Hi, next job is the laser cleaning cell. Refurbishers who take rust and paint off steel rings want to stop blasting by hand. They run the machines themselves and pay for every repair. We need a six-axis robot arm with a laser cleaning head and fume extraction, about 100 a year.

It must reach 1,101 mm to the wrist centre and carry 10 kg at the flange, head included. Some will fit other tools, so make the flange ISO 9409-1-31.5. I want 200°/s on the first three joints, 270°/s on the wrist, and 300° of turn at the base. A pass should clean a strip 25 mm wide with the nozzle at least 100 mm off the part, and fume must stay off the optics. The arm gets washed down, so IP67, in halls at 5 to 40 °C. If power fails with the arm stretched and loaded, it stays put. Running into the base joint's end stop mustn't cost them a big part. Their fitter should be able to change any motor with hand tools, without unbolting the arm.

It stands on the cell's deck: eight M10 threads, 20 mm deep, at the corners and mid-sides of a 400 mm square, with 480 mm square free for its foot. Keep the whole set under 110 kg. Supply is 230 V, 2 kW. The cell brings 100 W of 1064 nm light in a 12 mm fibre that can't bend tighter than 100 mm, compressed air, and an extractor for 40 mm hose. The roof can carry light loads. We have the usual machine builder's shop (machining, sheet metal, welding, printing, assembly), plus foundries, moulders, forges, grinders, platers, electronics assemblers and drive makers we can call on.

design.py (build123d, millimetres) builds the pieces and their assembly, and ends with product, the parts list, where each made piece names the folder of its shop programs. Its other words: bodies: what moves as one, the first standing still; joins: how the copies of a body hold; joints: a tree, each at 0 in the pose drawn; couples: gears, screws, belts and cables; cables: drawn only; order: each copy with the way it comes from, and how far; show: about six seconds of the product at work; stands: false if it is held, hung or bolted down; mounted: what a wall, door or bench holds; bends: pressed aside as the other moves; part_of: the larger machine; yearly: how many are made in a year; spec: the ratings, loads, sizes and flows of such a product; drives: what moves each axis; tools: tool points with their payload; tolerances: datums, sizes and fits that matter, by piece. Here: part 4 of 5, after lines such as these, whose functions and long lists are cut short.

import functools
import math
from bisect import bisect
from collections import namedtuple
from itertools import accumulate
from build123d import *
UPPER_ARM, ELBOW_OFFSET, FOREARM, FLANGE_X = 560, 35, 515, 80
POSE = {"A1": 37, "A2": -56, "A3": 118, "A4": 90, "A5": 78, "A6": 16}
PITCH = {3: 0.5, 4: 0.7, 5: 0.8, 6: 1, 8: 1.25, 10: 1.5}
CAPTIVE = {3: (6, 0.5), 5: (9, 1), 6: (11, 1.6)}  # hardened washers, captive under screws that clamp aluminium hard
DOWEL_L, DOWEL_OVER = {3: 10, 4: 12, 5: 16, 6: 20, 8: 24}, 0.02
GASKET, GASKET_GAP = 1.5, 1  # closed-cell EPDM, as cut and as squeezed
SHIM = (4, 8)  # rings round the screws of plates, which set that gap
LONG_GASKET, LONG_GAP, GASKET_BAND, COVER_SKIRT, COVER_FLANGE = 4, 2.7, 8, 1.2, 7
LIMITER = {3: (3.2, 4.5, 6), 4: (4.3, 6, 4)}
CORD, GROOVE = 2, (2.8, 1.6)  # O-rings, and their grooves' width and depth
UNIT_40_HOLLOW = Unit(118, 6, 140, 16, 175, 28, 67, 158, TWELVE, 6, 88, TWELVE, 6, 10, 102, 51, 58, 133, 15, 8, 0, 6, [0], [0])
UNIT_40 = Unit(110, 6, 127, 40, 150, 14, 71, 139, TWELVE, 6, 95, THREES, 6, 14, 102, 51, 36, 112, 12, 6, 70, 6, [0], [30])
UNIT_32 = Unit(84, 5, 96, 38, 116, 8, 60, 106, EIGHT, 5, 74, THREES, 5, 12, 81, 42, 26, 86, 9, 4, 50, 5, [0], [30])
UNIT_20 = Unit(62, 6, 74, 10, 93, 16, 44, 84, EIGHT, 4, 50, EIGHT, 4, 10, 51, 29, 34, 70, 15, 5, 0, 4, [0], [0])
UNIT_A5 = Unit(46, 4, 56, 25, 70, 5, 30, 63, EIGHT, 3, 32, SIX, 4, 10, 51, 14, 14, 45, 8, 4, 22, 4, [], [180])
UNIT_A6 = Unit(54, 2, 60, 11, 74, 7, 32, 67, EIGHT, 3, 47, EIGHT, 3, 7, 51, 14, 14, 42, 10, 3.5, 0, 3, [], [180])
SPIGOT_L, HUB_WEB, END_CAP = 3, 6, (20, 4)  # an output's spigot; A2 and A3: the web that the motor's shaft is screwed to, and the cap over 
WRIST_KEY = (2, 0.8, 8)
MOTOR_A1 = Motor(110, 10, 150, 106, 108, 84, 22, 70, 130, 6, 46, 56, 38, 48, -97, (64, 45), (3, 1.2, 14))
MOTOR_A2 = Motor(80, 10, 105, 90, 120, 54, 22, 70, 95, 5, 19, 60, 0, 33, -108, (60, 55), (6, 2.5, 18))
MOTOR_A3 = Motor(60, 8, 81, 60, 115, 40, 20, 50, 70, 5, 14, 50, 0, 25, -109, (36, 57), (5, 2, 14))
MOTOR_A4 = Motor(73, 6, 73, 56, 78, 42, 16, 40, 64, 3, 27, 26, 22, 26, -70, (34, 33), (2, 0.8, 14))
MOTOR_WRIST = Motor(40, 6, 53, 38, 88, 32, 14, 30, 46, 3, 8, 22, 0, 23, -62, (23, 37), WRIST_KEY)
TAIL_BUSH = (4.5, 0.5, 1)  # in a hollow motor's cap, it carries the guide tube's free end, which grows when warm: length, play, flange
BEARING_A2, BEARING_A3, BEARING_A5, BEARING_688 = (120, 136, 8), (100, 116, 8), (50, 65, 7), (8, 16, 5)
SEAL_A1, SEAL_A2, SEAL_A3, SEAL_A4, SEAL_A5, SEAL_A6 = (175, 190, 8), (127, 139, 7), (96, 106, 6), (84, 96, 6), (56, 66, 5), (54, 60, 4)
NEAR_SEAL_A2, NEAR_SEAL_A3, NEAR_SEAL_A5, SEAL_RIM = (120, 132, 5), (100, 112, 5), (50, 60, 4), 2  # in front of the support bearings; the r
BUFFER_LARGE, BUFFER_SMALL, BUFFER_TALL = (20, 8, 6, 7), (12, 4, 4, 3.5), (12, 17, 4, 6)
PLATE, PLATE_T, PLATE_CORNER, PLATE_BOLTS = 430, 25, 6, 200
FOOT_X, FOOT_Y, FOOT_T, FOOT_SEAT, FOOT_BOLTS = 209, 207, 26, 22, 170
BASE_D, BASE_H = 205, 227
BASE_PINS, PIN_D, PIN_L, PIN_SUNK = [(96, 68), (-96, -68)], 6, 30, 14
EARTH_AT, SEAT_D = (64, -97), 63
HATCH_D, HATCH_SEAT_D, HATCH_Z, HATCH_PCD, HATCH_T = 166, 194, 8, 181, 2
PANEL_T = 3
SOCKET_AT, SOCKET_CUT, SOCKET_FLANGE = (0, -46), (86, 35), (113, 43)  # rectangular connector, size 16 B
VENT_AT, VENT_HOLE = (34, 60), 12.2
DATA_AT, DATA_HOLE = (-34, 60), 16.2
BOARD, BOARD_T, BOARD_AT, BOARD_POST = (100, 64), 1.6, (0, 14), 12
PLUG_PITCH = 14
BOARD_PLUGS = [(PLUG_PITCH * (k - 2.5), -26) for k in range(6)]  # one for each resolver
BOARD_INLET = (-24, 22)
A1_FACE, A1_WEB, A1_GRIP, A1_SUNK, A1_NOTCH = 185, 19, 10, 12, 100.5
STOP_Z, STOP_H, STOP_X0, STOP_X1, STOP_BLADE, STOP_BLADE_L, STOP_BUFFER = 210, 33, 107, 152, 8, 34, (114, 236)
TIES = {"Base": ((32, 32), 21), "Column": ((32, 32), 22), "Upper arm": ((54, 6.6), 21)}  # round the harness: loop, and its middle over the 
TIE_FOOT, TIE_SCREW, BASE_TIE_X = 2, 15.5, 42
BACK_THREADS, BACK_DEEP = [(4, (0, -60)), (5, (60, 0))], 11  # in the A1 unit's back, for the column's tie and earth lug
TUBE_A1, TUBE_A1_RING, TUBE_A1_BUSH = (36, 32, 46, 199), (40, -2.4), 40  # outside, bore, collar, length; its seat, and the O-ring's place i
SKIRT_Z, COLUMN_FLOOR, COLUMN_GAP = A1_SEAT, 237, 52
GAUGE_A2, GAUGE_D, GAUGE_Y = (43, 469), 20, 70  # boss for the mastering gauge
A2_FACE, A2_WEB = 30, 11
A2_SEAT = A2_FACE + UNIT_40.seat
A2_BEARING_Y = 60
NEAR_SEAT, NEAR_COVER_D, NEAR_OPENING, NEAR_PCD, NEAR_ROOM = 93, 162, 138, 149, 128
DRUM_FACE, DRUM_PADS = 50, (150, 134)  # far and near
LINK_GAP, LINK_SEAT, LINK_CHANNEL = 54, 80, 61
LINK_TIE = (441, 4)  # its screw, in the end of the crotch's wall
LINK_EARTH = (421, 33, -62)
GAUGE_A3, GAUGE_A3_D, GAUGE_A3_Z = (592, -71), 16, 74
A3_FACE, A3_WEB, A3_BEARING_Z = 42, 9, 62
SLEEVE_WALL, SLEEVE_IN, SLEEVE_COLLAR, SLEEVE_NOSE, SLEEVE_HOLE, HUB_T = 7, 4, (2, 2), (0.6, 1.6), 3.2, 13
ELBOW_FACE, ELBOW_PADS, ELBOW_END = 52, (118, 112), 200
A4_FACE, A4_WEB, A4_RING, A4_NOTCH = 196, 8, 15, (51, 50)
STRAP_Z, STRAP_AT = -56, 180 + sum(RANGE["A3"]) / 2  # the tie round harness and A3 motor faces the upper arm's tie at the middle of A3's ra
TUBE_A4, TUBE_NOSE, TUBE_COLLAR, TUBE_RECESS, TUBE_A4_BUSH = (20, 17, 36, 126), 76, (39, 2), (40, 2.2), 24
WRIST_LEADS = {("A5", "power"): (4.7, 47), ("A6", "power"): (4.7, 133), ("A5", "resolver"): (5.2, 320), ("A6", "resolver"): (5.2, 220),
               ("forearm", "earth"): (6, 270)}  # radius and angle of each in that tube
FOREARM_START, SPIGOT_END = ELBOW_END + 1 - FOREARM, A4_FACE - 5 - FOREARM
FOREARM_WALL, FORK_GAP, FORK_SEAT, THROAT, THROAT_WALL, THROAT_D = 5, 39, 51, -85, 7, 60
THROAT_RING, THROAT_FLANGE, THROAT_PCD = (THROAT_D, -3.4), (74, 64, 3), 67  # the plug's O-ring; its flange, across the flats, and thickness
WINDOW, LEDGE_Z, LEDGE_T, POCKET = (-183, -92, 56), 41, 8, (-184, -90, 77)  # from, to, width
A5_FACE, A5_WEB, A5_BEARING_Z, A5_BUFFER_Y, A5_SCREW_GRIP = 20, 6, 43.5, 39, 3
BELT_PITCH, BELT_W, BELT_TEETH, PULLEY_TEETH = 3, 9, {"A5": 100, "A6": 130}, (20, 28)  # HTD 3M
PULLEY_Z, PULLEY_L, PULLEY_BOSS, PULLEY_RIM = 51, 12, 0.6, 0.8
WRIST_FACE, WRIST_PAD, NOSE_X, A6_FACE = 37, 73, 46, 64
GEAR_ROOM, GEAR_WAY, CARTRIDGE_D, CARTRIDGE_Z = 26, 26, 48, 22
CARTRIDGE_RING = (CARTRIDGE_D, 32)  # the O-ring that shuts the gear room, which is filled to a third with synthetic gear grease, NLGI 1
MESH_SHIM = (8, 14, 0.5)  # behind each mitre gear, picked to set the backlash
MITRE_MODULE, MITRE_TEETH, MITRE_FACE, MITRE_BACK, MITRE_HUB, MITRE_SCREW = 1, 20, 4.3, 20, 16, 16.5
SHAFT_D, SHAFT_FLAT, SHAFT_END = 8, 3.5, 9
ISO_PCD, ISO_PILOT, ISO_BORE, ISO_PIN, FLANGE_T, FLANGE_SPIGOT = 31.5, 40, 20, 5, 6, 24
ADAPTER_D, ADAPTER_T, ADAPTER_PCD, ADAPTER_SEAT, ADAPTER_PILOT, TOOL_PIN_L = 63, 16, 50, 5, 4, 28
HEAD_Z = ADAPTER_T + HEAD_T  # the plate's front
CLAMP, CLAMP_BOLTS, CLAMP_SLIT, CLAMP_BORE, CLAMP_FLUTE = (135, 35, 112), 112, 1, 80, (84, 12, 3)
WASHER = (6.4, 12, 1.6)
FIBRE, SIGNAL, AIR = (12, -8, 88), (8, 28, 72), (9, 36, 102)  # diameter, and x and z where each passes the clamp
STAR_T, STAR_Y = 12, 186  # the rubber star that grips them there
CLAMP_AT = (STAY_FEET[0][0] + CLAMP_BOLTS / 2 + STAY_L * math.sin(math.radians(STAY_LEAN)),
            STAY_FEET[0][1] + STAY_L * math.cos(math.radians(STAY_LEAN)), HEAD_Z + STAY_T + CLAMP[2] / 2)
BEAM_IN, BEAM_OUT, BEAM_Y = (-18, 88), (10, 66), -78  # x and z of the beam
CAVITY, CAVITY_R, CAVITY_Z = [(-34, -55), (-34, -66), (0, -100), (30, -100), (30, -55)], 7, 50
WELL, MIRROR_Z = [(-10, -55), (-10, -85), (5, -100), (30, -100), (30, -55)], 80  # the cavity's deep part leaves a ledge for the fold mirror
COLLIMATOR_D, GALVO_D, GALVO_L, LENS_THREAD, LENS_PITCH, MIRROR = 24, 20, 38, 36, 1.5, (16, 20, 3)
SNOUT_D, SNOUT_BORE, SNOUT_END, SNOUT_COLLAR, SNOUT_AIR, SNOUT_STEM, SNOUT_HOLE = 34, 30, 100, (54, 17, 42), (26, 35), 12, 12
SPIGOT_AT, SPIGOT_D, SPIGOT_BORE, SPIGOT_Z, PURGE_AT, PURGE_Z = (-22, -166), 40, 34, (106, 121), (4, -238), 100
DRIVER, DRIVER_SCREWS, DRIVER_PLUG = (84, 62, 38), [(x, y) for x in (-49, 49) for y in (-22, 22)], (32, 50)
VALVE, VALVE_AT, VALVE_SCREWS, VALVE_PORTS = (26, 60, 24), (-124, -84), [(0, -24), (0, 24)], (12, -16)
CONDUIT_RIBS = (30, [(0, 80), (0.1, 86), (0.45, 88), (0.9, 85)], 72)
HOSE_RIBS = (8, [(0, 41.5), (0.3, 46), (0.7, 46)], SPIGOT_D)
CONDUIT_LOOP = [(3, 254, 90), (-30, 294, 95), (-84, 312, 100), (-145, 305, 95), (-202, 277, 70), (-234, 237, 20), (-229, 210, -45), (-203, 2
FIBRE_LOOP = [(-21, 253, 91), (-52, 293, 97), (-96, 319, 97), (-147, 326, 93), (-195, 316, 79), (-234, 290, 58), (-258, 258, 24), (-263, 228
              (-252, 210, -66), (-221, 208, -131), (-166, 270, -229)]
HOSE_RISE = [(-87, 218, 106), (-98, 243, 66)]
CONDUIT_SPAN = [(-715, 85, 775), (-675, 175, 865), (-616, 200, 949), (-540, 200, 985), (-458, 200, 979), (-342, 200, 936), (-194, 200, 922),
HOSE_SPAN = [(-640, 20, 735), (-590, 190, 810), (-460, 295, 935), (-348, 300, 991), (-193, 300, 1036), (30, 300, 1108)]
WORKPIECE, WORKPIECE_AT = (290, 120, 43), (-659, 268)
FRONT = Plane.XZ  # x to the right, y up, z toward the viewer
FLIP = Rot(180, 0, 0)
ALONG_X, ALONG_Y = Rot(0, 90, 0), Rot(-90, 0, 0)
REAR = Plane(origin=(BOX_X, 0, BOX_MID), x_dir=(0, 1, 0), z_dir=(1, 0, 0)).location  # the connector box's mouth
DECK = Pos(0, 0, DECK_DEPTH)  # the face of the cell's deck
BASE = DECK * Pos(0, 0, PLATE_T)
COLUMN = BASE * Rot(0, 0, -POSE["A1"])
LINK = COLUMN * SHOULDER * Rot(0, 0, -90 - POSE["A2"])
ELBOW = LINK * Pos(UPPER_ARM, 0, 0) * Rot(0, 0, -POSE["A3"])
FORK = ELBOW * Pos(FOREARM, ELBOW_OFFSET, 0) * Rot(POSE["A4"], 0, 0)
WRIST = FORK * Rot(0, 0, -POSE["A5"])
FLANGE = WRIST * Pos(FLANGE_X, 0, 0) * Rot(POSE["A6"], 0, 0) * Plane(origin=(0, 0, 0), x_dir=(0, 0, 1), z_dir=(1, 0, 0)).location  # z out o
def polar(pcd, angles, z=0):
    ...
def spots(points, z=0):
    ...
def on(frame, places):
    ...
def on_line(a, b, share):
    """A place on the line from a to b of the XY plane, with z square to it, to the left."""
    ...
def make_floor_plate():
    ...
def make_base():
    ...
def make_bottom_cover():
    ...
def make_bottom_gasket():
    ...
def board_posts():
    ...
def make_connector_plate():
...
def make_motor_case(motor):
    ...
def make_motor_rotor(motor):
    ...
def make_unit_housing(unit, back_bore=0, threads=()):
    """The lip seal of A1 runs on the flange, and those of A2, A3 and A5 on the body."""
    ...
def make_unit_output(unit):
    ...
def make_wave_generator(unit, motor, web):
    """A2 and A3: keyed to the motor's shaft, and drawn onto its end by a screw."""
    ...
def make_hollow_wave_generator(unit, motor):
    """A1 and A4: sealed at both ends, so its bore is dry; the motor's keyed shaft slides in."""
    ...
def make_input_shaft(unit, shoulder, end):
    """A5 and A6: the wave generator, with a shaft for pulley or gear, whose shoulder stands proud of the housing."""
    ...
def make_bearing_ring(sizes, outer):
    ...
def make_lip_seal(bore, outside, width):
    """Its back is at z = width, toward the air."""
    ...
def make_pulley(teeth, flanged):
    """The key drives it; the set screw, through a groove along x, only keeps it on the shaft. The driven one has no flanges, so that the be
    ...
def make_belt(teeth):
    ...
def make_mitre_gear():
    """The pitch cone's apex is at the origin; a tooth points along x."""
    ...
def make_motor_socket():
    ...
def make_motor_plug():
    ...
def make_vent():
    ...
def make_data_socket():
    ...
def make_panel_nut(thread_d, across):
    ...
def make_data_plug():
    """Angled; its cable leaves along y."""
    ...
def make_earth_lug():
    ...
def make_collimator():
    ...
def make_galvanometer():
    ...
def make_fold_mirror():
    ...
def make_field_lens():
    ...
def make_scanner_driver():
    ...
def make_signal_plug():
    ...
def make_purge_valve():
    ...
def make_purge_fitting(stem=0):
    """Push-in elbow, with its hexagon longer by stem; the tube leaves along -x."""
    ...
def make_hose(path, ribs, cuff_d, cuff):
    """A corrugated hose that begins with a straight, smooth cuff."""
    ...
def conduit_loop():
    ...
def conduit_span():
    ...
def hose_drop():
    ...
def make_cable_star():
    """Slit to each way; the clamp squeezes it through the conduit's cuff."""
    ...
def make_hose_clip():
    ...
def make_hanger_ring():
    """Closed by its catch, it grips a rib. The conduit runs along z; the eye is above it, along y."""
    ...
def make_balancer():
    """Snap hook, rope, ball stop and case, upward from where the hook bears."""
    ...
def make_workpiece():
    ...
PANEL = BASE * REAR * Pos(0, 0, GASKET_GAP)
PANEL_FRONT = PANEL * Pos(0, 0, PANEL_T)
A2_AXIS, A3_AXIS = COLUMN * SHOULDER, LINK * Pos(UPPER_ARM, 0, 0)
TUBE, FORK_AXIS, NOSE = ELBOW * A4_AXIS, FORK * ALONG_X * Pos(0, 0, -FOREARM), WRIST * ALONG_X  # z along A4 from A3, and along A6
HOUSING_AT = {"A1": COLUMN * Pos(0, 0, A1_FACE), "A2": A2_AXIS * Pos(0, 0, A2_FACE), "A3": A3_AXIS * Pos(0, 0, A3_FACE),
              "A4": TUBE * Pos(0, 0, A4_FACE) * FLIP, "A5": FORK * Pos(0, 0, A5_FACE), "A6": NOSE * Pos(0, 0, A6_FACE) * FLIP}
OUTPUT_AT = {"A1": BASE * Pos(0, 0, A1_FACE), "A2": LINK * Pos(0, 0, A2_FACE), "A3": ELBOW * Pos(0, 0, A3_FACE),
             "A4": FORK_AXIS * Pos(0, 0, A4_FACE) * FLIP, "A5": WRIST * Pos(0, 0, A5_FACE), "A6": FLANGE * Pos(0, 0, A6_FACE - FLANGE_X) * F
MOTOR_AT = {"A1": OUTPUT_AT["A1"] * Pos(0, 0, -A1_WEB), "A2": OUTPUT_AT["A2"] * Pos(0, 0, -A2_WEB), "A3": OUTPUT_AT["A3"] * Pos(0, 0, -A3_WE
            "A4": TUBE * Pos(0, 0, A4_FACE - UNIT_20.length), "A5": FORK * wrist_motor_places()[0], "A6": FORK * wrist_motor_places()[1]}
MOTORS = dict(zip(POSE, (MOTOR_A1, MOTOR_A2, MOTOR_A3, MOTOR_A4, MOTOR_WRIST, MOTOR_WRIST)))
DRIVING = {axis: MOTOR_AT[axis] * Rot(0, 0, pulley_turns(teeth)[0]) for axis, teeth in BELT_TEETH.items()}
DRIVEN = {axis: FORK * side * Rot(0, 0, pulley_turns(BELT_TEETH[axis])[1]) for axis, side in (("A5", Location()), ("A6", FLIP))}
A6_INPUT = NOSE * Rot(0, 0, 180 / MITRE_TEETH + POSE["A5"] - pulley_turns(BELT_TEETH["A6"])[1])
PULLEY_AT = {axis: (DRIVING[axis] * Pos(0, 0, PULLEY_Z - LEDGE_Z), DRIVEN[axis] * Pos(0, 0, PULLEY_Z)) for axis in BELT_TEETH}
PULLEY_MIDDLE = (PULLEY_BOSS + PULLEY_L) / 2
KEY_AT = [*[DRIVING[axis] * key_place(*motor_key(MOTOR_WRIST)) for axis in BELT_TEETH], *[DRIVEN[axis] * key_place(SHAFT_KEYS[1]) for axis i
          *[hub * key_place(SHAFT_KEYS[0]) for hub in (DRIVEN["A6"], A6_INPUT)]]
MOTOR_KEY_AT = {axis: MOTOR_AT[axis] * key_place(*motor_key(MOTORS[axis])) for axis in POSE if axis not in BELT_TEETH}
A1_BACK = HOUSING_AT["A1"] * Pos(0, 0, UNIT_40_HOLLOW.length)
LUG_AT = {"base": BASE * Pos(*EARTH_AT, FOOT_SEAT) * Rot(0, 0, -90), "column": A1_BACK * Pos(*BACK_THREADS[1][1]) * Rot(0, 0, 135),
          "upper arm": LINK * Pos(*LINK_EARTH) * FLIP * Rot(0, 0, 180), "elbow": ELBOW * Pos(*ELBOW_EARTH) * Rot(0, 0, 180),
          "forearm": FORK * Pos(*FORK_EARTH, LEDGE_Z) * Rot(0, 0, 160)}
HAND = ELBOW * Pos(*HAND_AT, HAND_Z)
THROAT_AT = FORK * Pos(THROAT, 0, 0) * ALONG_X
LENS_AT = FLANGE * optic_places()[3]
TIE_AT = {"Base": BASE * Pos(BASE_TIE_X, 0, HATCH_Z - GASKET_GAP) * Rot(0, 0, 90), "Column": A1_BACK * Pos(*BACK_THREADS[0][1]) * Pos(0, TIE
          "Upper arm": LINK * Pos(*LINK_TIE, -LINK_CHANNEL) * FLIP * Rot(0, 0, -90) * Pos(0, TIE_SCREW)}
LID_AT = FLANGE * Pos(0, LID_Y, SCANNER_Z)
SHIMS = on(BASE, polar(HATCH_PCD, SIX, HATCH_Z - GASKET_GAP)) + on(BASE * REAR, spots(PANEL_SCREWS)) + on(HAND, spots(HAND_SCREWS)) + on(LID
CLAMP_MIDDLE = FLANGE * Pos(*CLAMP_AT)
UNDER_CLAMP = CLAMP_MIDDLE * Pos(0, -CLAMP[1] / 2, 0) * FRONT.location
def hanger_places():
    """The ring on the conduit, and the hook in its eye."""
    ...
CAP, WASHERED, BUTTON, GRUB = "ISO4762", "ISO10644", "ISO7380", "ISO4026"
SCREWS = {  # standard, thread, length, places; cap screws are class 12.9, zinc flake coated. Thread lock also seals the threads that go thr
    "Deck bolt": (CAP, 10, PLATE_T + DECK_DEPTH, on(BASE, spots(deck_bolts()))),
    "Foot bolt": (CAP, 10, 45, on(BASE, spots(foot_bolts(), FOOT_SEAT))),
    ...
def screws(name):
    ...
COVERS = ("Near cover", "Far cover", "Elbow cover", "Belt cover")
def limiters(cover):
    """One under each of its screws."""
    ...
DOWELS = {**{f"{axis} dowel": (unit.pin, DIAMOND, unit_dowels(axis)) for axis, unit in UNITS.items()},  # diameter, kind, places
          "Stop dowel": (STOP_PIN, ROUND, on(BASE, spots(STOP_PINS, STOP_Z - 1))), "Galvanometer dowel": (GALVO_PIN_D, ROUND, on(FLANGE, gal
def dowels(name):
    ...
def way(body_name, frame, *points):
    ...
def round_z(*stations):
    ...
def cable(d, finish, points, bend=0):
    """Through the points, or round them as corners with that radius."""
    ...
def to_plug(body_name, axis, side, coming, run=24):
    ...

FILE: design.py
def cap_loop(axis, outer, inner, frame, entry, plug, radius, z):
    """A loose loop round a motor's cap, from the outer link to the plug at that angle."""
    sense = math.copysign(1, plug - entry[1])
    first, last = entry[1] + 42 * sense, plug - 92 * sense
    count = math.ceil(abs(last - first) / 50)
    loop = round_z(entry, *[(radius, first + (last - first) * k / count, z) for k in range(count + 1)])
    side = round(math.sin(math.radians(plug)))
    return way(outer, frame, *loop[:2]) + way(inner, frame, *loop[2:]) + to_plug(inner, axis, side, side * sense)


# From the shoulder on, the leads lie side by side in this order.
FLAT = [("A3", "resolver"), ("A6", "resolver"), ("A5", "resolver"), ("A4", "resolver"), ("forearm", "earth"), ("elbow", "earth"),
        ("A4", "power"), ("A5", "power"), ("A6", "power"), ("A3", "power"), ("upper arm", "earth")]
A1_PITCH = 6.5  # of the leads' grid in the A1 guide tube
A1_GRID = dict(zip([*FLAT, ("A2", "resolver"), ("A2", "power"), ("column", "earth")],
                   [(-1.5, 0.5), (-1.5, -0.5), (-0.5, 0.5), (-0.5, -0.5), (-1.4, -1.4), (-1.4, 1.4), (0.5, -0.5), (0.5, 0.5), (1.5, -0.5), (1.5, 0.5), (1.4, -1.4),
                    (0, -1.6), (0, 1.6), (1.4, 1.4)]))
# x and z of the corners of the service loops; each lead has a lane of its own across the box
SERVICE_LOOP = {"power": [(162, 165), (114, 165)], "earth": [(162, 165), (114, 165)], "resolver": [(164, 104), (134, 104), (134, 168), (105, 168)]}
EARTH_LANES = {"column": 55, "upper arm": 50, "elbow": -44, "forearm": -50}
TIE_Z = -LINK_CHANNEL - TIES["Upper arm"][1]
A3_LOOP, A3_LAYERS, A3_PACKED = [(481, 3), (517, -39), (543, -42), (561, -27)], (-91, -97.5), 0.55  # in the upper arm; the leads close up into two layers there
LEAD_FINISH = {"power": "orange rubber", "resolver": "green rubber", "earth": "#b8b428 rubber"}


def lane(lead, leads):
    """How far it lies from the middle of those."""
    widths, k = [lead_d(other) + 0.2 for other in leads], leads.index(lead)
    return sum(widths[:k]) + (widths[k] - sum(widths)) / 2


def to_lug(link, run):
    return way(link, LUG_AT[link], (22 + run, 0, 3), (22, 0, 3))


def beside(points, across):
    """The inner corners of a line that runs so far to the left of the points."""
    ways = [(Vector(b) - Vector(a)).normalized() for a, b in zip(points, points[1:])]
    return [tuple(Vector(p) + Vector(0, 0, 1).cross(u + v) * across / (1 + u.dot(v)))[:2] for p, u, v in zip(points[1:], ways, ways[1:])]


def service_loop(lead):
    """From its contact on the connector plate, up and down again."""
    owner, kind = lead
    k, corners = list(LUG_AT if kind == "earth" else POSE).index(owner), SERVICE_LOOP[kind]
    if kind == "resolver":
        start, y = PANEL * Pos(*BOARD_AT, -BOARD_POST) * FLIP * Pos(*BOARD_PLUGS[k], BOARD_T), BOARD_PLUGS[k][0]
    elif kind == "power":
        start, y = PANEL_FRONT * Pos(*SOCKET_AT) * Pos(PLUG_PITCH * (3 - k) - 5, 5, -14), PLUG_PITCH * (3 - k)
    else:
        start, y = PANEL_FRONT * Pos(*SOCKET_AT) * Pos(0.7 * EARTH_LANES[owner], -9, -14), EARTH_LANES[owner]
    start = (BASE.inverse() * start).position
    return [tuple(start), *[(x, y, z) for x, z in [(corners[0][0], start.Z), *corners]]]


def harness(lead):
    """One lead, from the connector box to its plug or lug."""
    (owner, kind), d, loop = lead, lead_d(lead), service_loop(lead)
    power, side = kind == "power", -1 if kind == "resolver" else 1
    points, (down, lane_y, _) = way("base", BASE, *loop), loop[-1]
    if owner == "A1":
        return points + way("base", BASE, (down, lane_y, A1_FACE - A1_WEB + MOTOR_A1.plug_z)) + to_plug("base", owner, side, 1, 42)

    x, y = (A1_PITCH * k for k in A1_GRID[lead])  # under the A1 motor, and up the guide tube
    low, high = HATCH_Z - GASKET_GAP + TIES["Base"][1] + x, A1_FACE + UNIT_40_HOLLOW.length + TIES["Column"][1] + y
    points += way("base", BASE, (down, lane_y, down - 30 + x), (BASE_TIE_X + 22, y, low), (x, y, low), (x, y, 90)) + way("column", COLUMN, (x, y, 222))
    if owner == "column":
        return points + way("column", COLUMN, (x, y, 276), (12, 44, 276)) + to_lug(owner, 28)
    points += way("column", COLUMN, (x, y, high), (x, -77 + y, high))
    if owner == "A2":
        return points + cap_loop(owner, "column", "upper arm", LINK, (74, 194, -76) if power else (76, 240, -76), -90 if power else 450, 60 if power else 66, -92 if power else -81)

    across, r = lane(lead, FLAT), (MOTOR_A2.body / 2 + BEARING_A2[0] / 2 - SLEEVE_WALL) / 2  # between the A2 motor and its sleeve, in a bow round the motor, and in a wave up the arm
    entry = 214 - math.degrees(across / r)
    points += way("column", LINK, *round_z((90, 212 - across * 0.75, -74), (r, entry, -88), (r, entry, -14 - across / 2)))
    points += way("upper arm", LINK, *round_z(*[(out, a, -7 - across) for out, a in ((70, entry - 34), (77, entry / 2 + 27), (75, 90), (72, 42))]), (115, -8, -5 - across), (215, 46, -across), (320, 24 + across, -12))
    if owner == "upper arm":
        return points + way(owner, LINK, (380, LINK_EARTH[1] + 4, -30)) + to_lug(owner, 14)
    across = lane(lead, FLAT[:-1])
    points += way("upper arm", LINK, (386, 6 + 0.95 * across, -40), (408, 5 + 0.95 * across, TIE_Z), (LINK_TIE[0], LINK_TIE[1] + across, TIE_Z))
    if owner == "A3":
        entry = (66, 180 + POSE["A3"] - 18 * side, -81 - 4 * side)
        return points + way("upper arm", LINK, (A3_LOOP[0][0] - 10, LINK_TIE[1] + across, TIE_Z)) + cap_loop(owner, "upper arm", "elbow", ELBOW, entry, 90 if power else -90, 49 - side, -81.5 - 3.5 * side)

    across, r = lane(lead, FLAT[1:-2]), (MOTOR_A3.body + d) / 2 + 0.2  # in a loop over the A3 motor's tail, along the motor under its strap, and round it
    entry, z = STRAP_AT + math.degrees(across / r), A3_LAYERS[FLAT.index(lead) % 2]
    (x, y, _), = round_z((r, STRAP_AT - POSE["A3"], 0))
    middle = [LINK_TIE, *A3_LOOP, (UPPER_ARM + x, y)]
    points += way("upper arm", LINK, (*beside(middle, across)[0], TIE_Z), *[(*corner, z) for corner in beside(middle, A3_PACKED * across)[1:]])
    points += way("elbow", ELBOW, *round_z((r, entry, z), (r, entry, across / 2 - 8), *[(51, 100 + (entry - 140) * k / 2, across - 4) for k in (2, 1, 0)]))
    if owner == "A4":
        bend = [(38, ELBOW_OFFSET + MOTOR_A4.plug_r, 29)] if power else [(34, 38, 18), (50, ELBOW_OFFSET - MOTOR_A4.plug_r, 25)]
        return points + way("elbow", ELBOW, *bend) + to_plug("elbow", owner, side, -1, 21 if power else 17)
    if owner == "elbow":
        return points + way("elbow", ELBOW, (44, 44, 26), (80, 34, 27)) + to_lug(owner, 12)

    (x, y, _), = round_z((*WRIST_LEADS[lead], 0))
    nose = A4_FACE + TUBE_NOSE
    points += way("elbow", TUBE, (x, y + 4, 30), (x, y, 60), (x, y, 84)) + way("forearm", FORK_AXIS, (x, y, nose - 12), (x, y, nose + 9))
    if owner == "forearm":
        return points + way("forearm", FORK, (-178, -12, 4)) + to_lug(owner, 15)
    return points + (to_plug("forearm", owner, side, -1, 75) if owner == "A5" else to_plug("forearm", owner, -side, -1, 30))


def through_star(line):
    _, x, z = line
    return way("head", FLANGE, (x, STAR_Y - 18, z), (x, STAR_Y + 18, z))


def in_conduit(side):
    """On through the conduit to the cell's roof, so far from its middle."""
    points = way("head", FLANGE, *CONDUIT_LOOP) + way("base", COLUMN, *CONDUIT_SPAN)
    ways = [points[min(k + 1, len(points) - 1)][1] - points[max(k - 1, 0)][1] for k in range(len(points))]
    return [(name, here + along.cross(Vector(0, 0, 1)).normalized() * side) for (name, here), along in zip(points, ways)]


cables = [cable(lead_d(lead), LEAD_FINISH[lead[1]], harness(lead), 3.2 * lead_d(lead)) for lead in [("A1", "power"), ("A1", "resolver"), *A1_GRID]] + [
    cable(4, "grey rubber", way("base", PANEL, (*DATA_AT, PANEL_T - 15), (*DATA_AT, -30)) + way("base", PANEL * Pos(*BOARD_AT, -BOARD_POST) * FLIP, (*BOARD_INLET, 18), (*BOARD_INLET, BOARD_T)), 13),
    # to the controller: motor cable, data cable and earth lead
    cable(16, "black rubber", way("base", PANEL_FRONT, (*SOCKET_AT, 90), (*SOCKET_AT, 140)) + way("base", DECK, (430, 0, 8), (540, 0, 8)), 70),
    cable(9, "black rubber", way("base", PANEL_FRONT, (DATA_AT[0], DATA_AT[1] + 26, 26), (DATA_AT[0], DATA_AT[1] + 60, 26), (DATA_AT[0], DATA_AT[1] + 60, 92))
          + way("base", DECK, (312, -34, 4.5), (540, -34, 4.5)), 32),
    cable(5, "#b8b428 rubber", way("base", BASE, (EARTH_AT[0], EARTH_AT[1] - 22, FOOT_SEAT + 3), (EARTH_AT[0], -146, FOOT_SEAT + 3), (190, -112, 30), (285, -90, 52), (370, -66, 2.5 - PLATE_T), (540, -60, 2.5 - PLATE_T)), 22),
    # on the head: fibre, scanner cable, both galvanometers, the valve's coil, air to the valve, and from it to the cross jet and the lens
    cable(FIBRE[0], "black rubber", way("head", FLANGE, (BEAM_IN[0], 100, BEAM_IN[1]), (BEAM_IN[0], 120, BEAM_IN[1])) + through_star(FIBRE)
          + way("head", FLANGE, *FIBRE_LOOP) + way("base", COLUMN, *CONDUIT_SPAN[1:]), 150),
    cable(SIGNAL[0], "green rubber", way("head", FLANGE, (DRIVER_PLUG[0], 125, DRIVER_PLUG[1]), (DRIVER_PLUG[0], 138, DRIVER_PLUG[1])) + through_star(SIGNAL) + in_conduit(-14), 30),
    cable(4, "black rubber", way("head", FLANGE, (BEAM_OUT[0], -21, BEAM_IN[1]), (BEAM_OUT[0], 14, BEAM_IN[1]), (15, 14, HEAD_Z + DRIVER[2])), 16),
    cable(4, "black rubber", way("head", FLANGE, (57, BEAM_Y + 12, BEAM_OUT[1]), (58, -40, BEAM_OUT[1]), (60, 0, 48), (DRIVER[0] / 2, 0, 48)), 14),
    cable(4, "black rubber", way("head", FLANGE, (VALVE_AT[0], -22, 36), (VALVE_AT[0], 2, 36), (-DRIVER[0] / 2, 0, 40)), 20),
    cable(AIR[0], "#9a9a94 plastic", (through_star(AIR) + in_conduit(14))[::-1] + way("head", FLANGE, (58, 125, 110), (56, 50, 118), (30, -12, 122), (-14, -70, 122), (-72, -96, 118), (-64, -72, 36), (-99, -72, 36)), 30),
    cable(6, "#6e6e6a plastic", way("head", FLANGE, (VALVE_AT[0], -126, 36), (VALVE_AT[0], -170, 36), (-128, -215, 80), (-80, -246, PURGE_Z + 11), (-45, PURGE_AT[1], PURGE_Z + 11),
                                   (PURGE_AT[0] - 18, PURGE_AT[1], PURGE_Z + 11)), 60),
    cable(6, "#6e6e6a plastic", way("head", FLANGE, *[(x, VALVE_AT[1] + VALVE_PORTS[1], 36) for x in (-99, -72)], (-80, -120, 120))
          + way("head", FLANGE * Pos(*SNOUT_FITTING), (0, 42, SNOUT_STEM + 14), (0, 18, SNOUT_STEM + 11)), 20),
    cable(CONDUIT_RIBS[1][0][1], "#1c1c1e plastic", way("head", FLANGE, CONDUIT_LOOP[-1]) + way("base", COLUMN, *CONDUIT_SPAN[:2])),
    cable(44, "#1c1c1e plastic", way("head", FLANGE, HOSE_RISE[-1]) + way("base", COLUMN, *HOSE_SPAN)),
]

if __name__ == "__main__":
    elbow_gasket, belt_gasket, motor_plate = make_elbow_gasket(), make_belt_gasket(), make_motor_plate()
    wrist_case, wrist_rotor, clamp_half, galvo = make_motor_case(MOTOR_WRIST), make_motor_rotor(MOTOR_WRIST), make_clamp_half(), make_galvanometer()
    collimator_at, galvo_1_at, galvo_2_at, _ = on(FLANGE, optic_places())
    a2_bearing, a3_bearing, a5_bearing = A2_AXIS * FLIP * Pos(0, 0, A2_BEARING_Y), A3_AXIS * FLIP * Pos(0, 0, A3_BEARING_Z), FORK * FLIP * Pos(0, 0, A5_BEARING_Z)
    mitre_bearings = [WRIST * FLIP * Pos(0, 0, z) for z in (CARTRIDGE_Z, PULLEY_Z - BEARING_688[2])]
    a1_buffers = [BASE * Pos(STOP_BUFFER[0], 0, STOP_BUFFER[1]) * side * Pos(0, 0, STOP_BLADE / 2) for side in sides()]
    belt_z = PULLEY_Z - LEDGE_Z + PULLEY_MIDDLE - BELT_W / 2
    assembly = Compound(children=[
        DECK * make_floor_plate(),  # Floor plate-1
        *screws("Deck bolt"),  # Deck bolt
        BASE * Pos(*BASE_PINS[0], -PIN_SUNK) * make_pin(PIN_D, PIN_L),  # Base pin-1
        BASE * Pos(*BASE_PINS[1], -PIN_SUNK) * Rot(0, 0, math.degrees(math.atan2(*BASE_PINS[0][::-1]))) * make_diamond_pin(PIN_D, PIN_L, PIN_SUNK),  # Diamond pin-1
        BASE * make_base(),  # Base-1
        *screws("Foot bolt"),  # Foot bolt
        *[place * make_earth_lug() for place in LUG_AT.values()],  # Earth lug
        *screws("Earth screw"),  # Earth screw
        BASE * Pos(0, 0, HATCH_Z - GASKET) * make_bottom_gasket(),  # Bottom gasket-1
        BASE * Pos(0, 0, HATCH_Z - GASKET_GAP - HATCH_T) * make_bottom_cover(),  # Bottom cover-1
        *[place * make_washer(*SHIM, GASKET_GAP) for place in SHIMS],  # Gasket shim
        TIE_AT["Base"] * Pos(0, -TIE_SCREW, -HATCH_T) * make_stud(4, 10),  # Tie stud-1
        TIE_AT["Base"] * make_cable_tie(*TIES["Base"]),  # Base cable tie-1
        TIE_AT["Base"] * Pos(0, -TIE_SCREW, TIE_FOOT) * make_lock_nut(),  # Tie nut-1
        *screws("Bottom cover screw"),  # Bottom cover screw
        BASE * REAR * make_connector_gasket(),  # Connector gasket-1
        PANEL * make_connector_plate(),  # Connector plate-1
        *screws("Connector plate screw"),  # Connector plate screw
        PANEL_FRONT * Pos(*SOCKET_AT) * make_motor_socket(),  # Motor socket-1
        *screws("Socket screw, thread lock"),  # Socket screw, thread lock
        PANEL_FRONT * Pos(*SOCKET_AT) * make_motor_plug(),  # Motor plug-1
        PANEL_FRONT * Pos(*DATA_AT) * make_data_socket(),  # Data socket-1
        PANEL * Pos(*DATA_AT) * make_panel_nut(16, 19),  # Data socket nut-1
        PANEL_FRONT * Pos(*DATA_AT) * make_data_plug(),  # Data plug-1
        PANEL_FRONT * Pos(*VENT_AT) * make_vent(),  # Vent-1
        PANEL * Pos(*VENT_AT) * make_panel_nut(12, 15),  # Vent nut-1
        *[PANEL * place * make_standoff() for place in spots(board_posts(), -BOARD_POST)],  # Standoff
        *[PANEL_FRONT * place * FLIP * make_stud(3, 10) for place in spots(board_posts())],  # Board stud
        PANEL * Pos(*BOARD_AT, -BOARD_POST) * FLIP * make_resolver_board(),  # Resolver board-1
        *screws("Board screw"),  # Board screw
        BASE * Pos(0, 0, STOP_Z) * make_stop_block(),  # Stop block-1
        *screws("Stop block screw"),  # Stop block screw
        *dowels("Stop dowel"),  # Stop dowel
        *[place * make_buffer(*BUFFER_SMALL) for place in a1_buffers],  # A1 buffer

        BASE * Pos(0, 0, BASE_H - SEAL_A1[2]) * make_lip_seal(*SEAL_A1),  # A1 seal-1
        MOTOR_AT["A1"] * make_motor_case(MOTOR_A1),  # A1 motor-1
        MOTOR_AT["A1"] * make_motor_rotor(MOTOR_A1),  # A1 rotor-1
        MOTOR_AT["A1"] * Pos(0, 0, -MOTOR_A1.length) * make_tail_bush(TUBE_A1[0], TUBE_A1_BUSH),  # A1 tail bush-1
        MOTOR_KEY_AT["A1"] * make_key(MOTOR_A1.key),  # A1 key-1
        *screws("A1 motor screw"),  # A1 motor screw
        OUTPUT_AT["A1"] * make_hollow_wave_generator(UNIT_40_HOLLOW, MOTOR_A1),  # A1 wave generator-1
        OUTPUT_AT["A1"] * make_unit_output(UNIT_40_HOLLOW),  # A1 flexspline-1
        *screws("A1 output screw"),  # A1 output screw
        *dowels("A1 dowel"),  # A1 dowel
        HOUSING_AT["A1"] * make_unit_housing(UNIT_40_HOLLOW, TUBE_A1_RING[0], BACK_THREADS),  # A1 circular spline-1
        *screws("A1 housing screw"),  # A1 housing screw
        A1_BACK * make_a1_guide_tube(),  # A1 guide tube-1
        A1_BACK * Pos(0, 0, TUBE_A1_RING[1]) * make_o_ring(TUBE_A1_RING[0]),  # Tube O-ring-1
        TIE_AT["Column"] * make_cable_tie(*TIES["Column"]),  # Column cable tie-1
        *screws("Tie screw, thread lock"),  # Tie screw, thread lock

        COLUMN * make_column(),  # Column-1
        *[COLUMN * place * make_buffer(*BUFFER_LARGE) for place in a2_buffers()],  # A2 buffer
        COLUMN * Pos(GAUGE_A2[0], -GAUGE_Y, GAUGE_A2[1]) * FRONT.location * make_gauge_cap(),  # Gauge cap-1
        HOUSING_AT["A2"] * make_unit_housing(UNIT_40, END_CAP[0]),  # A2 circular spline-1
        *screws("A2 housing screw"),  # A2 housing screw
        HOUSING_AT["A2"] * Pos(0, 0, UNIT_40.length) * make_end_cap(),  # End cap-1
        A2_AXIS * Pos(0, 0, -COLUMN_GAP - SEAL_RIM - NEAR_SEAL_A2[2]) * make_lip_seal(*NEAR_SEAL_A2),  # A2 near seal-1
        a2_bearing * make_bearing_ring(BEARING_A2, True),  # A2 bearing outer ring-1
        A2_AXIS * Pos(0, 0, -NEAR_SEAT - GASKET) * make_near_gasket(),  # Near gasket-1
        A2_AXIS * make_near_cover(),  # Near cover-1
        *limiters("Near cover"),  # Near cover limiter
        *screws("Near cover screw, thread lock"),  # Near cover screw, thread lock
        A2_AXIS * Pos(0, 0, A2_SEAT) * make_far_gasket(),  # Far gasket-1
        A2_AXIS * make_far_cover(),  # Far cover-1
        *limiters("Far cover"),  # Far cover limiter
        *screws("Far cover screw, thread lock"),  # Far cover screw, thread lock

        LINK * make_upper_arm(),  # Upper arm-1
        LINK * Pos(0, 0, DRUM_FACE - SEAL_A2[2]) * make_lip_seal(*SEAL_A2),  # A2 seal-1
        OUTPUT_AT["A2"] * make_unit_output(UNIT_40),  # A2 flexspline-1
        *screws("A2 output screw"),  # A2 output screw
        *dowels("A2 dowel"),  # A2 dowel
        OUTPUT_AT["A2"] * make_wave_generator(UNIT_40, MOTOR_A2, A2_WEB),  # A2 wave generator-1
        *screws("A2 end screw, thread lock"),  # A2 end screw, thread lock
        MOTOR_AT["A2"] * make_motor_case(MOTOR_A2),  # A2 motor-1
        MOTOR_AT["A2"] * make_motor_rotor(MOTOR_A2),  # A2 rotor-1
        MOTOR_KEY_AT["A2"] * make_key(MOTOR_A2.key),  # A2 key-1
        *screws("A2 motor screw"),  # A2 motor screw
        a2_bearing * make_bearing_ring(BEARING_A2, False),  # A2 bearing inner ring-1
        LINK * FLIP * make_a2_sleeve(),  # A2 sleeve-1
        *screws("A2 sleeve screw, thread lock"),  # A2 sleeve screw, thread lock
        *screws("A2 zero mark"),  # A2 zero mark
        TIE_AT["Upper arm"] * make_cable_tie(*TIES["Upper arm"]),  # Upper arm cable tie-1
        *[LINK * place * make_buffer(*BUFFER_LARGE) for place in a3_buffers()],  # A3 buffer
        LINK * Pos(*GAUGE_A3, -GAUGE_A3_Z) * FLIP * make_gauge_cap(),  # Gauge cap-2
        HOUSING_AT["A3"] * make_unit_housing(UNIT_32, END_CAP[0]),  # A3 circular spline-1
        *screws("A3 housing screw"),  # A3 housing screw
        HOUSING_AT["A3"] * Pos(0, 0, UNIT_32.length) * make_end_cap(),  # End cap-2
        A3_AXIS * Pos(0, 0, -LINK_GAP - SEAL_RIM - NEAR_SEAL_A3[2]) * make_lip_seal(*NEAR_SEAL_A3),  # A3 near seal-1
        a3_bearing * make_bearing_ring(BEARING_A3, True),  # A3 bearing outer ring-1
        *[LINK * Pos(0, 0, z) * elbow_gasket for z in (LINK_SEAT, -LINK_SEAT - LONG_GASKET)],  # Elbow gasket
        LINK * make_far_elbow_cover(),  # Far elbow cover-1
        LINK * make_near_elbow_cover(),  # Near elbow cover-1
        *limiters("Elbow cover"),  # Elbow cover limiter
        *screws("Elbow cover screw, thread lock"),  # Elbow cover screw, thread lock

        ELBOW * make_elbow_housing(),  # Elbow housing-1
        ELBOW * Pos(0, 0, ELBOW_FACE - SEAL_A3[2]) * make_lip_seal(*SEAL_A3),  # A3 seal-1
        OUTPUT_AT["A3"] * make_unit_output(UNIT_32),  # A3 flexspline-1
        *screws("A3 output screw"),  # A3 output screw
        *dowels("A3 dowel"),  # A3 dowel
        OUTPUT_AT["A3"] * make_wave_generator(UNIT_32, MOTOR_A3, A3_WEB),  # A3 wave generator-1
        *screws("A3 end screw, thread lock"),  # A3 end screw, thread lock
        MOTOR_AT["A3"] * make_motor_case(MOTOR_A3),  # A3 motor-1
        MOTOR_AT["A3"] * make_motor_rotor(MOTOR_A3),  # A3 rotor-1
        MOTOR_KEY_AT["A3"] * make_key(MOTOR_A3.key),  # A3 key-1
        *screws("A3 motor screw"),  # A3 motor screw
        ELBOW * Pos(0, 0, STRAP_Z) * Rot(0, 0, STRAP_AT) * make_motor_strap(),  # Elbow cable tie-1
        a3_bearing * make_bearing_ring(BEARING_A3, False),  # A3 bearing inner ring-1
        ELBOW * FLIP * make_a3_sleeve(),  # A3 sleeve-1
        *screws("A3 sleeve screw, thread lock"),  # A3 sleeve screw, thread lock
        *screws("A3 zero mark"),  # A3 zero mark
        *screws("Test port screw, thread lock"),  # Test port screw, thread lock
        MOTOR_AT["A4"] * make_motor_case(MOTOR_A4),  # A4 motor-1
        MOTOR_AT["A4"] * make_motor_rotor(MOTOR_A4),  # A4 rotor-1
        MOTOR_AT["A4"] * Pos(0, 0, -MOTOR_A4.length) * make_tail_bush(TUBE_A4[0], TUBE_A4_BUSH),  # A4 tail bush-1
        MOTOR_KEY_AT["A4"] * make_key(MOTOR_A4.key),  # A4 key-1
        *screws("A4 motor screw"),  # A4 motor screw
        HOUSING_AT["A4"] * make_hollow_wave_generator(UNIT_20, MOTOR_A4),  # A4 wave generator-1
        HOUSING_AT["A4"] * make_unit_housing(UNIT_20, MOTOR_A4.pilot),  # A4 circular spline-1
        *screws("A4 housing screw"),  # A4 housing screw
        TUBE * Pos(0, 0, ELBOW_END - SEAL_A4[2]) * make_lip_seal(*SEAL_A4),  # A4 seal-1
        HAND * make_hand_hole_gasket(),  # Hand hole gasket-1
        HAND * Pos(0, 0, GASKET_GAP) * make_hand_hole_cover(),  # Hand hole cover-1
        *screws("Hand hole screw"),  # Hand hole screw

        FORK * make_forearm(),  # Forearm-1
        FORK * Pos(SPIGOT_END, 0, 0) * ALONG_X * make_wear_ring(),  # Wear ring-1
        OUTPUT_AT["A4"] * make_unit_output(UNIT_20),  # A4 flexspline-1
        *screws("A4 output screw"),  # A4 output screw
        *dowels("A4 dowel"),  # A4 dowel
        FORK_AXIS * Pos(0, 0, A4_FACE) * make_a4_guide_tube(),  # A4 guide tube-1
        FORK_AXIS * Pos(0, 0, A4_FACE + TUBE_NOSE - 1) * make_cable_bush(),  # Cable bush-1
        THROAT_AT * make_throat_plug(),  # Throat plug-1
        *screws("Throat screw, thread lock"),  # Throat screw, thread lock
        THROAT_AT * Pos(0, 0, THROAT_RING[1]) * make_o_ring(THROAT_D),  # Throat O-ring-1
        *[FORK * place * make_buffer(*BUFFER_TALL) for place in a5_buffers()],  # A5 buffer
        *[MOTOR_AT[axis] * motor_plate for axis in BELT_TEETH],  # Motor plate
        *screws("Belt tension screw, thread lock"),  # Belt tension screw, thread lock
        MOTOR_AT["A5"] * wrist_case,  # A5 motor-1
        DRIVING["A5"] * wrist_rotor,  # A5 rotor-1
        *screws("A5 motor screw, thread lock"),  # A5 motor screw, thread lock
        MOTOR_AT["A6"] * wrist_case,  # A6 motor-1
        DRIVING["A6"] * wrist_rotor,  # A6 rotor-1
        *screws("A6 motor screw, thread lock"),  # A6 motor screw, thread lock
        *[PULLEY_AT[axis][0] * make_pulley(PULLEY_TEETH[0], True) for axis in BELT_TEETH],  # Motor pulley
        *screws("Motor pulley screw, thread lock"),  # Motor pulley screw, thread lock
        *[PULLEY_AT[axis][1] * make_pulley(PULLEY_TEETH[1], False) for axis in BELT_TEETH],  # Driven pulley
        *screws("Driven pulley screw, thread lock"),  # Driven pulley screw, thread lock
        *[place * make_key() for place in KEY_AT],  # Wrist key
        MOTOR_AT["A5"] * Pos(0, 0, belt_z) * make_belt(BELT_TEETH["A5"]),  # A5 belt-1
        MOTOR_AT["A6"] * Pos(0, 0, belt_z) * make_belt(BELT_TEETH["A6"]),  # A6 belt-1
        DRIVEN["A5"] * Pos(0, 0, A5_FACE) * make_input_shaft(UNIT_A5, PULLEY_Z - A5_FACE, PULLEY_Z + PULLEY_L - A5_FACE),  # A5 wave generator-1
        HOUSING_AT["A5"] * make_unit_housing(UNIT_A5, SHAFT_D + 2.1),  # A5 circular spline-1
        *screws("A5 housing screw, thread lock"),  # A5 housing screw, thread lock
        a5_bearing * make_bearing_ring(BEARING_A5, True),  # A5 bearing outer ring-1
        FORK * Pos(0, 0, -FORK_GAP - NEAR_SEAL_A5[2]) * make_lip_seal(*NEAR_SEAL_A5),  # A5 near seal-1
        *[FORK * side * Pos(0, 0, FORK_SEAT) * belt_gasket for side in (Location(), FLIP)],  # Belt gasket
        *[FORK * side * make_belt_cover() for side in (Location(), FLIP)],  # Belt cover
        *limiters("Belt cover"),  # Belt cover limiter
        *screws("Belt cover screw, thread lock"),  # Belt cover screw, thread lock

        WRIST * make_wrist_body(),  # Wrist body-1
        WRIST * Pos(0, 0, WRIST_FACE - SEAL_A5[2]) * make_lip_seal(*SEAL_A5),  # A5 seal-1
        OUTPUT_AT["A5"] * make_unit_output(UNIT_A5),  # A5 flexspline-1
        *screws("A5 output screw"),  # A5 output screw
        *dowels("A5 dowel"),  # A5 dowel
        a5_bearing * make_bearing_ring(BEARING_A5, False),  # A5 bearing inner ring-1
        WRIST * FLIP * make_mitre_housing(),  # Mitre housing-1
        WRIST * FLIP * Pos(0, 0, CARTRIDGE_RING[1]) * make_o_ring(CARTRIDGE_D),  # Cartridge O-ring-1
        *screws("Cartridge screw, thread lock"),  # Cartridge screw, thread lock
        *[place * make_bearing_ring(BEARING_688, True) for place in mitre_bearings],  # Mitre bearing outer ring
        *[place * make_bearing_ring(BEARING_688, False) for place in mitre_bearings],  # Mitre bearing inner ring
        DRIVEN["A6"] * make_mitre_shaft(),  # Mitre shaft-1
        *[place * make_mitre_gear() for place in (DRIVEN["A6"], A6_INPUT)],  # Mitre gear
        *[place * Pos(0, 0, MITRE_BACK) * make_washer(*MESH_SHIM) for place in (DRIVEN["A6"], A6_INPUT)],  # Mesh shim
        *screws("Mitre gear screw, thread lock"),  # Mitre gear screw, thread lock
        A6_INPUT * Pos(0, 0, A6_FACE) * FLIP * make_input_shaft(UNIT_A6, A6_FACE - GEAR_SHOULDER, A6_FACE - SHAFT_END),  # A6 wave generator-1
        HOUSING_AT["A6"] * make_unit_housing(UNIT_A6, SHAFT_D + 2.1),  # A6 circular spline-1
        NOSE * Pos(0, 0, A6_FACE - UNIT_A6.seat) * make_seal_ring(),  # Seal ring-1
        NOSE * Pos(0, 0, A6_FACE + 1) * make_lip_seal(*SEAL_A6),  # A6 seal-1
        *screws("A6 housing screw"),  # A6 housing screw

        OUTPUT_AT["A6"] * make_unit_output(UNIT_A6),  # A6 flexspline-1
        FLANGE * make_tool_flange(),  # Tool flange-1
        *screws("A6 output screw"),  # A6 output screw
        *dowels("A6 dowel"),  # A6 dowel
        FLANGE * polar(ISO_PCD, [0], -6)[0] * make_pin(ISO_PIN, TOOL_PIN_L),  # Tool pin-1
        FLANGE * make_tool_adapter(),  # Tool adapter-1
        *screws("Adapter screw, thread lock"),  # Adapter screw, thread lock
        FLANGE * make_head_plate(),  # Head plate-1
        *screws("Head screw, thread lock"),  # Head screw, thread lock
        FLANGE * make_scanner_body(),  # Scanner body-1
        *screws("Scanner screw, thread lock"),  # Scanner screw, thread lock
        collimator_at * make_collimator(),  # Collimator-1
        FLANGE * Pos(0, 0, MIRROR_Z + MIRROR[0] / 2) * on_line(CAVITY[1], CAVITY[2], 0.41) * make_fold_mirror(),  # Fold mirror-1
        *[place * galvo for place in (galvo_1_at, galvo_2_at)],  # Galvanometer
        *dowels("Galvanometer dowel"),  # Galvanometer dowel
        *screws("Optic screw, thread lock"),  # Optic screw, thread lock
        LENS_AT * make_field_lens(),  # Field lens-1
        LENS_AT * make_lens_snout(),  # Lens snout-1
        *screws("Snout screw"),  # Snout screw
        FLANGE * Pos(*SNOUT_FITTING) * Rot(0, 0, -90) * make_purge_fitting(SNOUT_STEM),  # Lens purge fitting-1
        LID_AT * make_lid_gasket(),  # Lid gasket-1
        LID_AT * Pos(0, 0, GASKET_GAP) * make_scanner_lid(),  # Scanner lid-1
        *screws("Lid screw"),  # Lid screw
        FLANGE * make_suction_hood(),  # Suction hood-1
        *screws("Hood screw, thread lock"),  # Hood screw, thread lock
        FLANGE * Pos(*PURGE_AT, PURGE_Z) * make_purge_fitting(),  # Purge fitting-1
        FLANGE * Pos(0, 0, HEAD_Z) * make_scanner_driver(),  # Scanner driver-1
        *screws("Driver screw, thread lock"),  # Driver screw, thread lock
        FLANGE * Pos(DRIVER_PLUG[0], DRIVER[1] / 2 + 22, DRIVER_PLUG[1]) * ALONG_Y * make_signal_plug(),  # Signal plug-1
        FLANGE * Pos(*VALVE_AT, HEAD_Z) * make_purge_valve(),  # Purge valve-1
        *screws("Valve screw"),  # Valve screw
        *[FLANGE * place * make_stay() for place in stay_places()],  # Stay
        *screws("Stay screw, thread lock"),  # Stay screw, thread lock
        *[CLAMP_MIDDLE * Rot(0, turn, 0) * clamp_half for turn in (0, 180)],  # Clamp half
        *[place * Pos(0, 0, -WASHER[2]) * make_washer(*WASHER) for place in SCREWS["Clamp bolt, thread lock"][3]],  # Clamp washer
        *screws("Clamp bolt, thread lock"),  # Clamp bolt, thread lock
        UNDER_CLAMP * make_hose_ring(),  # Hose ring-1
        *screws("Hose ring screw, thread lock"),  # Hose ring screw, thread lock
        FLANGE * make_hose(conduit_loop(), CONDUIT_RIBS, CLAMP_BORE + 0.4, CLAMP[1] + 4),  # Conduit loop-1
        FLANGE * Pos(CLAMP_AT[0], STAR_Y, CLAMP_AT[2]) * make_cable_star(),  # Cable star-1
        FLANGE * make_hose(hose_drop(), HOSE_RIBS, HOSE_RIBS[1][1][1], SPIGOT_Z[1] - SPIGOT_Z[0] + 2),  # Suction hose-1
        FLANGE * Pos(*SPIGOT_AT, SPIGOT_Z[0] + 3) * Rot(0, 0, 180) * make_hose_clip(),  # Hose clip-1

        COLUMN * make_hose(conduit_span(), CONDUIT_RIBS, CONDUIT_RIBS[1][0][1], 10),  # Conduit span-1
        hanger_places()[0] * make_hanger_ring(),  # Hanger ring-1
        hanger_places()[1] * make_balancer(),  # Balancer-1
        DECK * Pos(*WORKPIECE_AT) * make_workpiece(),  # Workpiece-1
    ])


# ================================================================ product
def xyz(frame, *point):
    return [round(v, 3) for v in (frame * Pos(*(point or (0, 0, 0)))).position]


def toward(frame, *way):
    return [round(v, 6) for v in (frame * Pos(Vector(*(way or (0, 0, 1))).normalized())).position - frame.position]


def copies(*names):
    """Every copy of a screw, limiter or dowel; "Pin*2" is both pins; another name without a number is its only copy."""
    found = []
    for name in names:
        name, _, count = name.partition("*")
        listed = SCREWS.get(name.replace("limiter", "screw, thread lock")) or DOWELS.get(name)
        found += [name] if "-" in name else [f"{name}-{k + 1}" for k in range(len(listed[-1]) if listed else int(count or 1))]
    return found


def put(frame, travel, *names):
    """A step: they come along the frame's z, from the side of travel's sign."""
    return {"put": [n for name in names for n in ([name] if name[0] == "@" else copies(name))], "from": toward(frame, 0, 0, travel), "travel": abs(travel)}


def drive_in(name, part=slice(None)):
    _, _, length, places = SCREWS[name]
    return put(places[part][0], length + (20 if "cover" in name or "ring" in name else 2), *copies(name)[part])


def group(name, *steps):
    return {"group": name, "steps": [{"put": copies(*step)} if isinstance(step, tuple) else step for step in steps]}


def thread(m, places, z0, z1, male=False, pitch=None):
    return [{"male": male, "d": m, "pitch": pitch or PITCH[m], "from": xyz(place, 0, 0, z0), "to": xyz(place, 0, 0, z1)} for place in places]


def made(material, finish, *names):
    return {name: {"folder": name.lower().replace(" ", "_"), "material": material, "finish": finish} for name in names}


def bought(what, material, finish, grams, **more):
    return {"bought": what, "material": material, "finish": finish, "grams": grams, **more}


def unit_parts(axis):
    return f"{axis} circular spline", f"{axis} flexspline", f"{axis} wave generator"


def motor_parts(axis):
    return f"{axis} motor", f"{axis} rotor"


def bearing_parts(axis):
    return f"{axis} bearing outer ring", f"{axis} bearing inner ring"


HERE, FIRST, SECOND = [Location()], slice(None, 1), slice(1, None)
# watts, rated and brake torque in N m, grams; the reducer's size and grams; at the joint: rated and peak N m, degrees a second
# A2 and A3 lift, so their motors give the rated torque up to the axis's top speed, 4000 and 4500 rpm.
RATINGS = {"A1": (1000, 3.2, 4, 4600, 40, 7200, 190, 400, 300), "A2": (1700, 4, 4.5, 4300, 40, 5000, 367, 550, 200), "A3": (780, 1.65, 1.6, 1950, 32, 2550, 153, 220, 225),
           "A4": (200, 0.64, 0.7, 900, 20, 1350, 34, 70, 381), "A5": (100, 0.32, 0.35, 550, 20, 470, 22, 43, 311), "A6": (100, 0.32, 0.35, 550, 20, 630, 15, 30, 492)}
pieces = {
    **made("aluminium A356", "white paint", "Column", "Upper arm", "Elbow housing", "Forearm", "Wrist body"),  # the foundry treats the column to T6
    **made("aluminium A356", "nickel", "Base"),
    **made("aluminium A356", "aluminium", "Suction hood"),
    **made("PA12", "white plastic", "Near cover", "Far cover", "Near elbow cover", "Far elbow cover", "Belt cover"),
    **made("foam", "grey rubber", "Bottom gasket", "Connector gasket", "Near gasket", "Far gasket", "Elbow gasket", "Belt gasket", "Hand hole gasket", "Lid gasket"),
    **made("mild steel S235", "zinc steel", "Floor plate"),
    **made("stainless steel 304", "stainless steel", "Bottom cover", "Connector plate"),
    **made("stainless steel 304", "white paint", "Hand hole cover"),
    **made("stainless steel 420", "ground steel", "A2 sleeve", "A3 sleeve", "Wear ring", "Mitre housing"),
    **made("stainless steel 303", "stainless steel", "Stop block", "Tool flange", "Mitre shaft"),
    **made("aluminium 6061-T6", "aluminium", "Motor plate", "Throat plug", "Seal ring", "Tool adapter", "Head plate", "Scanner body", "Scanner lid"),
    **made("aluminium 6061-T6", "black anodised aluminium", "Stay", "Lens snout"),
    **made("acetal (POM)", "white plastic", "A1 guide tube", "A4 guide tube"),
    **made("PA6", "black plastic", "Clamp half", "Hose ring"),
    **made("FR4", "green", "Resolver board"),
    **{name: {"bought": f"{standard} M{m}x{length}", "finish": "stainless steel" if standard == BUTTON else "zinc steel"} if standard != WASHERED else
       bought(f"socket cap screw M{m} x {length}, class 12.9, zinc flake coated, with captive hardened washer, ISO 10644", "alloy steel", "zinc steel", round(m * m * (length + 3 * m) / 180, 1),
              threads=thread(m, HERE, 0, CAPTIVE[m][1] - length, True)) for name, (standard, m, length, _) in SCREWS.items()},
    **{name: bought(f"{kind} {d} x {DOWEL_L[d]}, hardened", "steel", "ground steel", round(d * d * DOWEL_L[d] / 162, 1))
       for name, (d, kind, _) in DOWELS.items()},
    **{f"{name} key": bought(f"parallel key DIN6885 A {wide} x {wide} x {long}, steel C45", "steel", "steel", round(wide * wide * long / 140, 1))
       for name, (wide, _, long) in [("Wrist", WRIST_KEY), *[(axis, MOTORS[axis].key) for axis in MOTOR_KEY_AT]]},
    **{f"{cover} limiter": bought("knurled compression limiter {} x {} x {}, stainless".format(*LIMITER[SCREWS[f"{cover} screw, thread lock"][1]]), "stainless steel", "stainless steel", 0.4)
       for cover in COVERS},
    "Mesh shim": bought("shim ring {} x {} x {}, DIN 988".format(*MESH_SHIM), "steel", "steel", 0.4),
    "End cap": bought("sealing end cap {} x {}, steel in NBR".format(*END_CAP), "rubber NBR", "black rubber", 3),
    **{f"{axis} tail bush": bought(f"flanged plain bush {tube[0]} x {outside} x {TAIL_BUSH[0] + TAIL_BUSH[2]}, dry running", "PA66", "grey plastic", 2)
       for axis, tube, outside in (("A1", TUBE_A1, TUBE_A1_BUSH), ("A4", TUBE_A4, TUBE_A4_BUSH))},
    "Vent": bought("pressure balance element M12 x 1.5 with PTFE membrane, IP68", "PA66", "black plastic", 3, threads=thread(12, HERE, -10, 0, True, 1.5)),
    "Vent nut": bought("panel nut M12 x 1.5", "brass", "nickel", 2, threads=thread(12, HERE, -3, 0, False, 1.5)),
    "Base pin": {"bought": f"ISO2338 {PIN_D}x{PIN_L}"},
    "Diamond pin": bought(f"diamond locating pin {PIN_D} x {PIN_L}, hardened", "steel", "ground steel", 6),
    "Clamp washer": {"bought": "ISO7089 M6"},
    "Gasket shim": bought("shim ring {} x {} x {}, stainless, DIN 988".format(*SHIM, GASKET_GAP), "stainless steel", "stainless steel", 0.3),
    "Board stud": {"bought": "STUD M3x10"},
    "Tie stud": {"bought": "STUD M4x10"},
    "Tie nut": {"bought": "ISO10511 M4"},
    "Tube O-ring": {"bought": f"ORING {TUBE_A1_RING[0] - 2 * CORD}x{CORD}"},
    "Throat O-ring": {"bought": f"ORING {THROAT_D - 2 * CORD}x{CORD}"},
    "Cartridge O-ring": {"bought": f"ORING {CARTRIDGE_D - 2 * CORD}x{CORD}"},
    **{f"{link} cable tie": bought("cable tie 4.8 on a screw mount, M4", "PA66", "black plastic", 3) for link in TIES},
    "Elbow cable tie": bought("cable tie 4.8 x 250, heat stabilised", "PA66", "black plastic", 1.5, flexible=True),
    "Cable bush": bought(f"slit cable bush {TUBE_A4[1]}, five ways", "rubber NBR", "black rubber", 2),
    "Tool pin": {"bought": f"ISO2338 {ISO_PIN}x{TOOL_PIN_L}"},
    "Mitre bearing outer ring": {"bought": "BEARING 688"},
    "Mitre bearing inner ring": {"bought": "BEARING 688"},
    "Standoff": bought("brass spacer M3 x 12, tapped through", "brass", "brass", 2, threads=thread(3, HERE, 0, BOARD_POST)),
    "Gauge cap": bought("screw plug M6, stainless", "stainless steel", "stainless steel", 6, threads=thread(6, HERE, 0, -8, True)),
    "Earth lug": bought("insulated cable lug, 5.3 hole, for 2.5 to 4 mm2", "copper", "yellow plastic", 2),
    "Motor socket": bought("rectangular connector size 16 B, bulkhead housing with gasket, lever and 40 pole insert, 500 V 16 A, IP67", "aluminium", "dark grey paint", 260),
    "Motor plug": bought("rectangular connector size 16 B, hood with 40 pole insert and gland, 500 V 16 A", "aluminium", "black paint", 330),
    "Data socket": bought("M12 flange socket, 8 contacts, 30 V 2 A, IP67", "brass", "nickel", 21, threads=thread(16, HERE, -15, 0, True, 1.5) + thread(12, HERE, -5, 4, False, 1)),
    "Data socket nut": bought("panel nut M16 x 1.5", "brass", "nickel", 3, threads=thread(16, HERE, -3, 0, False, 1.5)),
    "Data plug": bought("circular connector plug M12 A, 8 pins, angled", "PA66", "black plastic", 25, threads=thread(12, HERE, -4, 4, True, 1)),
    "Motor pulley": bought("timing pulley HTD 3M, 20 teeth, 9 mm belt, two flanges, bore 8 with keyway", "aluminium 6061", "aluminium", 6, threads=thread(3, [Pos(0, 0, PULLEY_MIDDLE) * ALONG_X], 4, 8)),
    "Driven pulley": bought("timing pulley HTD 3M, 28 teeth, 9 mm belt, no flanges, bore 8 with keyway", "aluminium 6061", "aluminium", 14, threads=thread(3, [Pos(0, 0, PULLEY_MIDDLE) * ALONG_X], 4, 12)),
    "Mitre gear": bought("mitre gear, module 1, 20 teeth, bore 8 with keyway, case hardened", "steel", "blackened steel", 15, threads=thread(3, [Pos(0, 0, MITRE_SCREW) * ALONG_X], 4, 8)),

    "Collimator": bought("fibre collimator with isolator and flange, 1064 nm, 100 W", "aluminium", "aluminium", 320),
    "Fold mirror": bought("laser mirror 20 x 16 x 3, fused silica, 1064 nm", "glass", "chrome", 2),
    "Galvanometer": bought("galvanometer scanner with mirror, flange and position sensor, 8 mm aperture, 24 V 1 A", "steel", "blackened steel", 70),
    "Field lens": bought("f-theta lens, 254 mm, with protective window, M36 x 1.5", "aluminium", "black anodised aluminium", 130, threads=thread(LENS_THREAD, HERE, 0, -8, True, LENS_PITCH)),
    "Scanner driver": bought("two-axis galvanometer driver, 24 V 2 A, 5 A peak", "aluminium", "aluminium", 320,
                             threads=thread(12, [Pos(DRIVER_PLUG[0], DRIVER[1] / 2, DRIVER_PLUG[1] - HEAD_Z) * ALONG_Y], 13, 22, False, 1)),
    "Signal plug": bought("circular connector plug M12 A, 12 pins, straight", "PA66", "green plastic", 30, threads=thread(12, HERE, 0, -8, True, 1)),
    "Purge valve": bought("air regulator with gauge and solenoid valve 24 V 2 W", "aluminium", "aluminium", 210),
    "Purge fitting": bought("push-in pneumatic fitting M5, 6 mm tube, elbow, 10 bar", "brass", "nickel", 8, threads=thread(5, HERE, 0, -4, True)),
    "Lens purge fitting": bought("push-in pneumatic fitting M5, 6 mm tube, long elbow, 10 bar", "brass", "nickel", 13, threads=thread(5, HERE, 0, -4, True)),
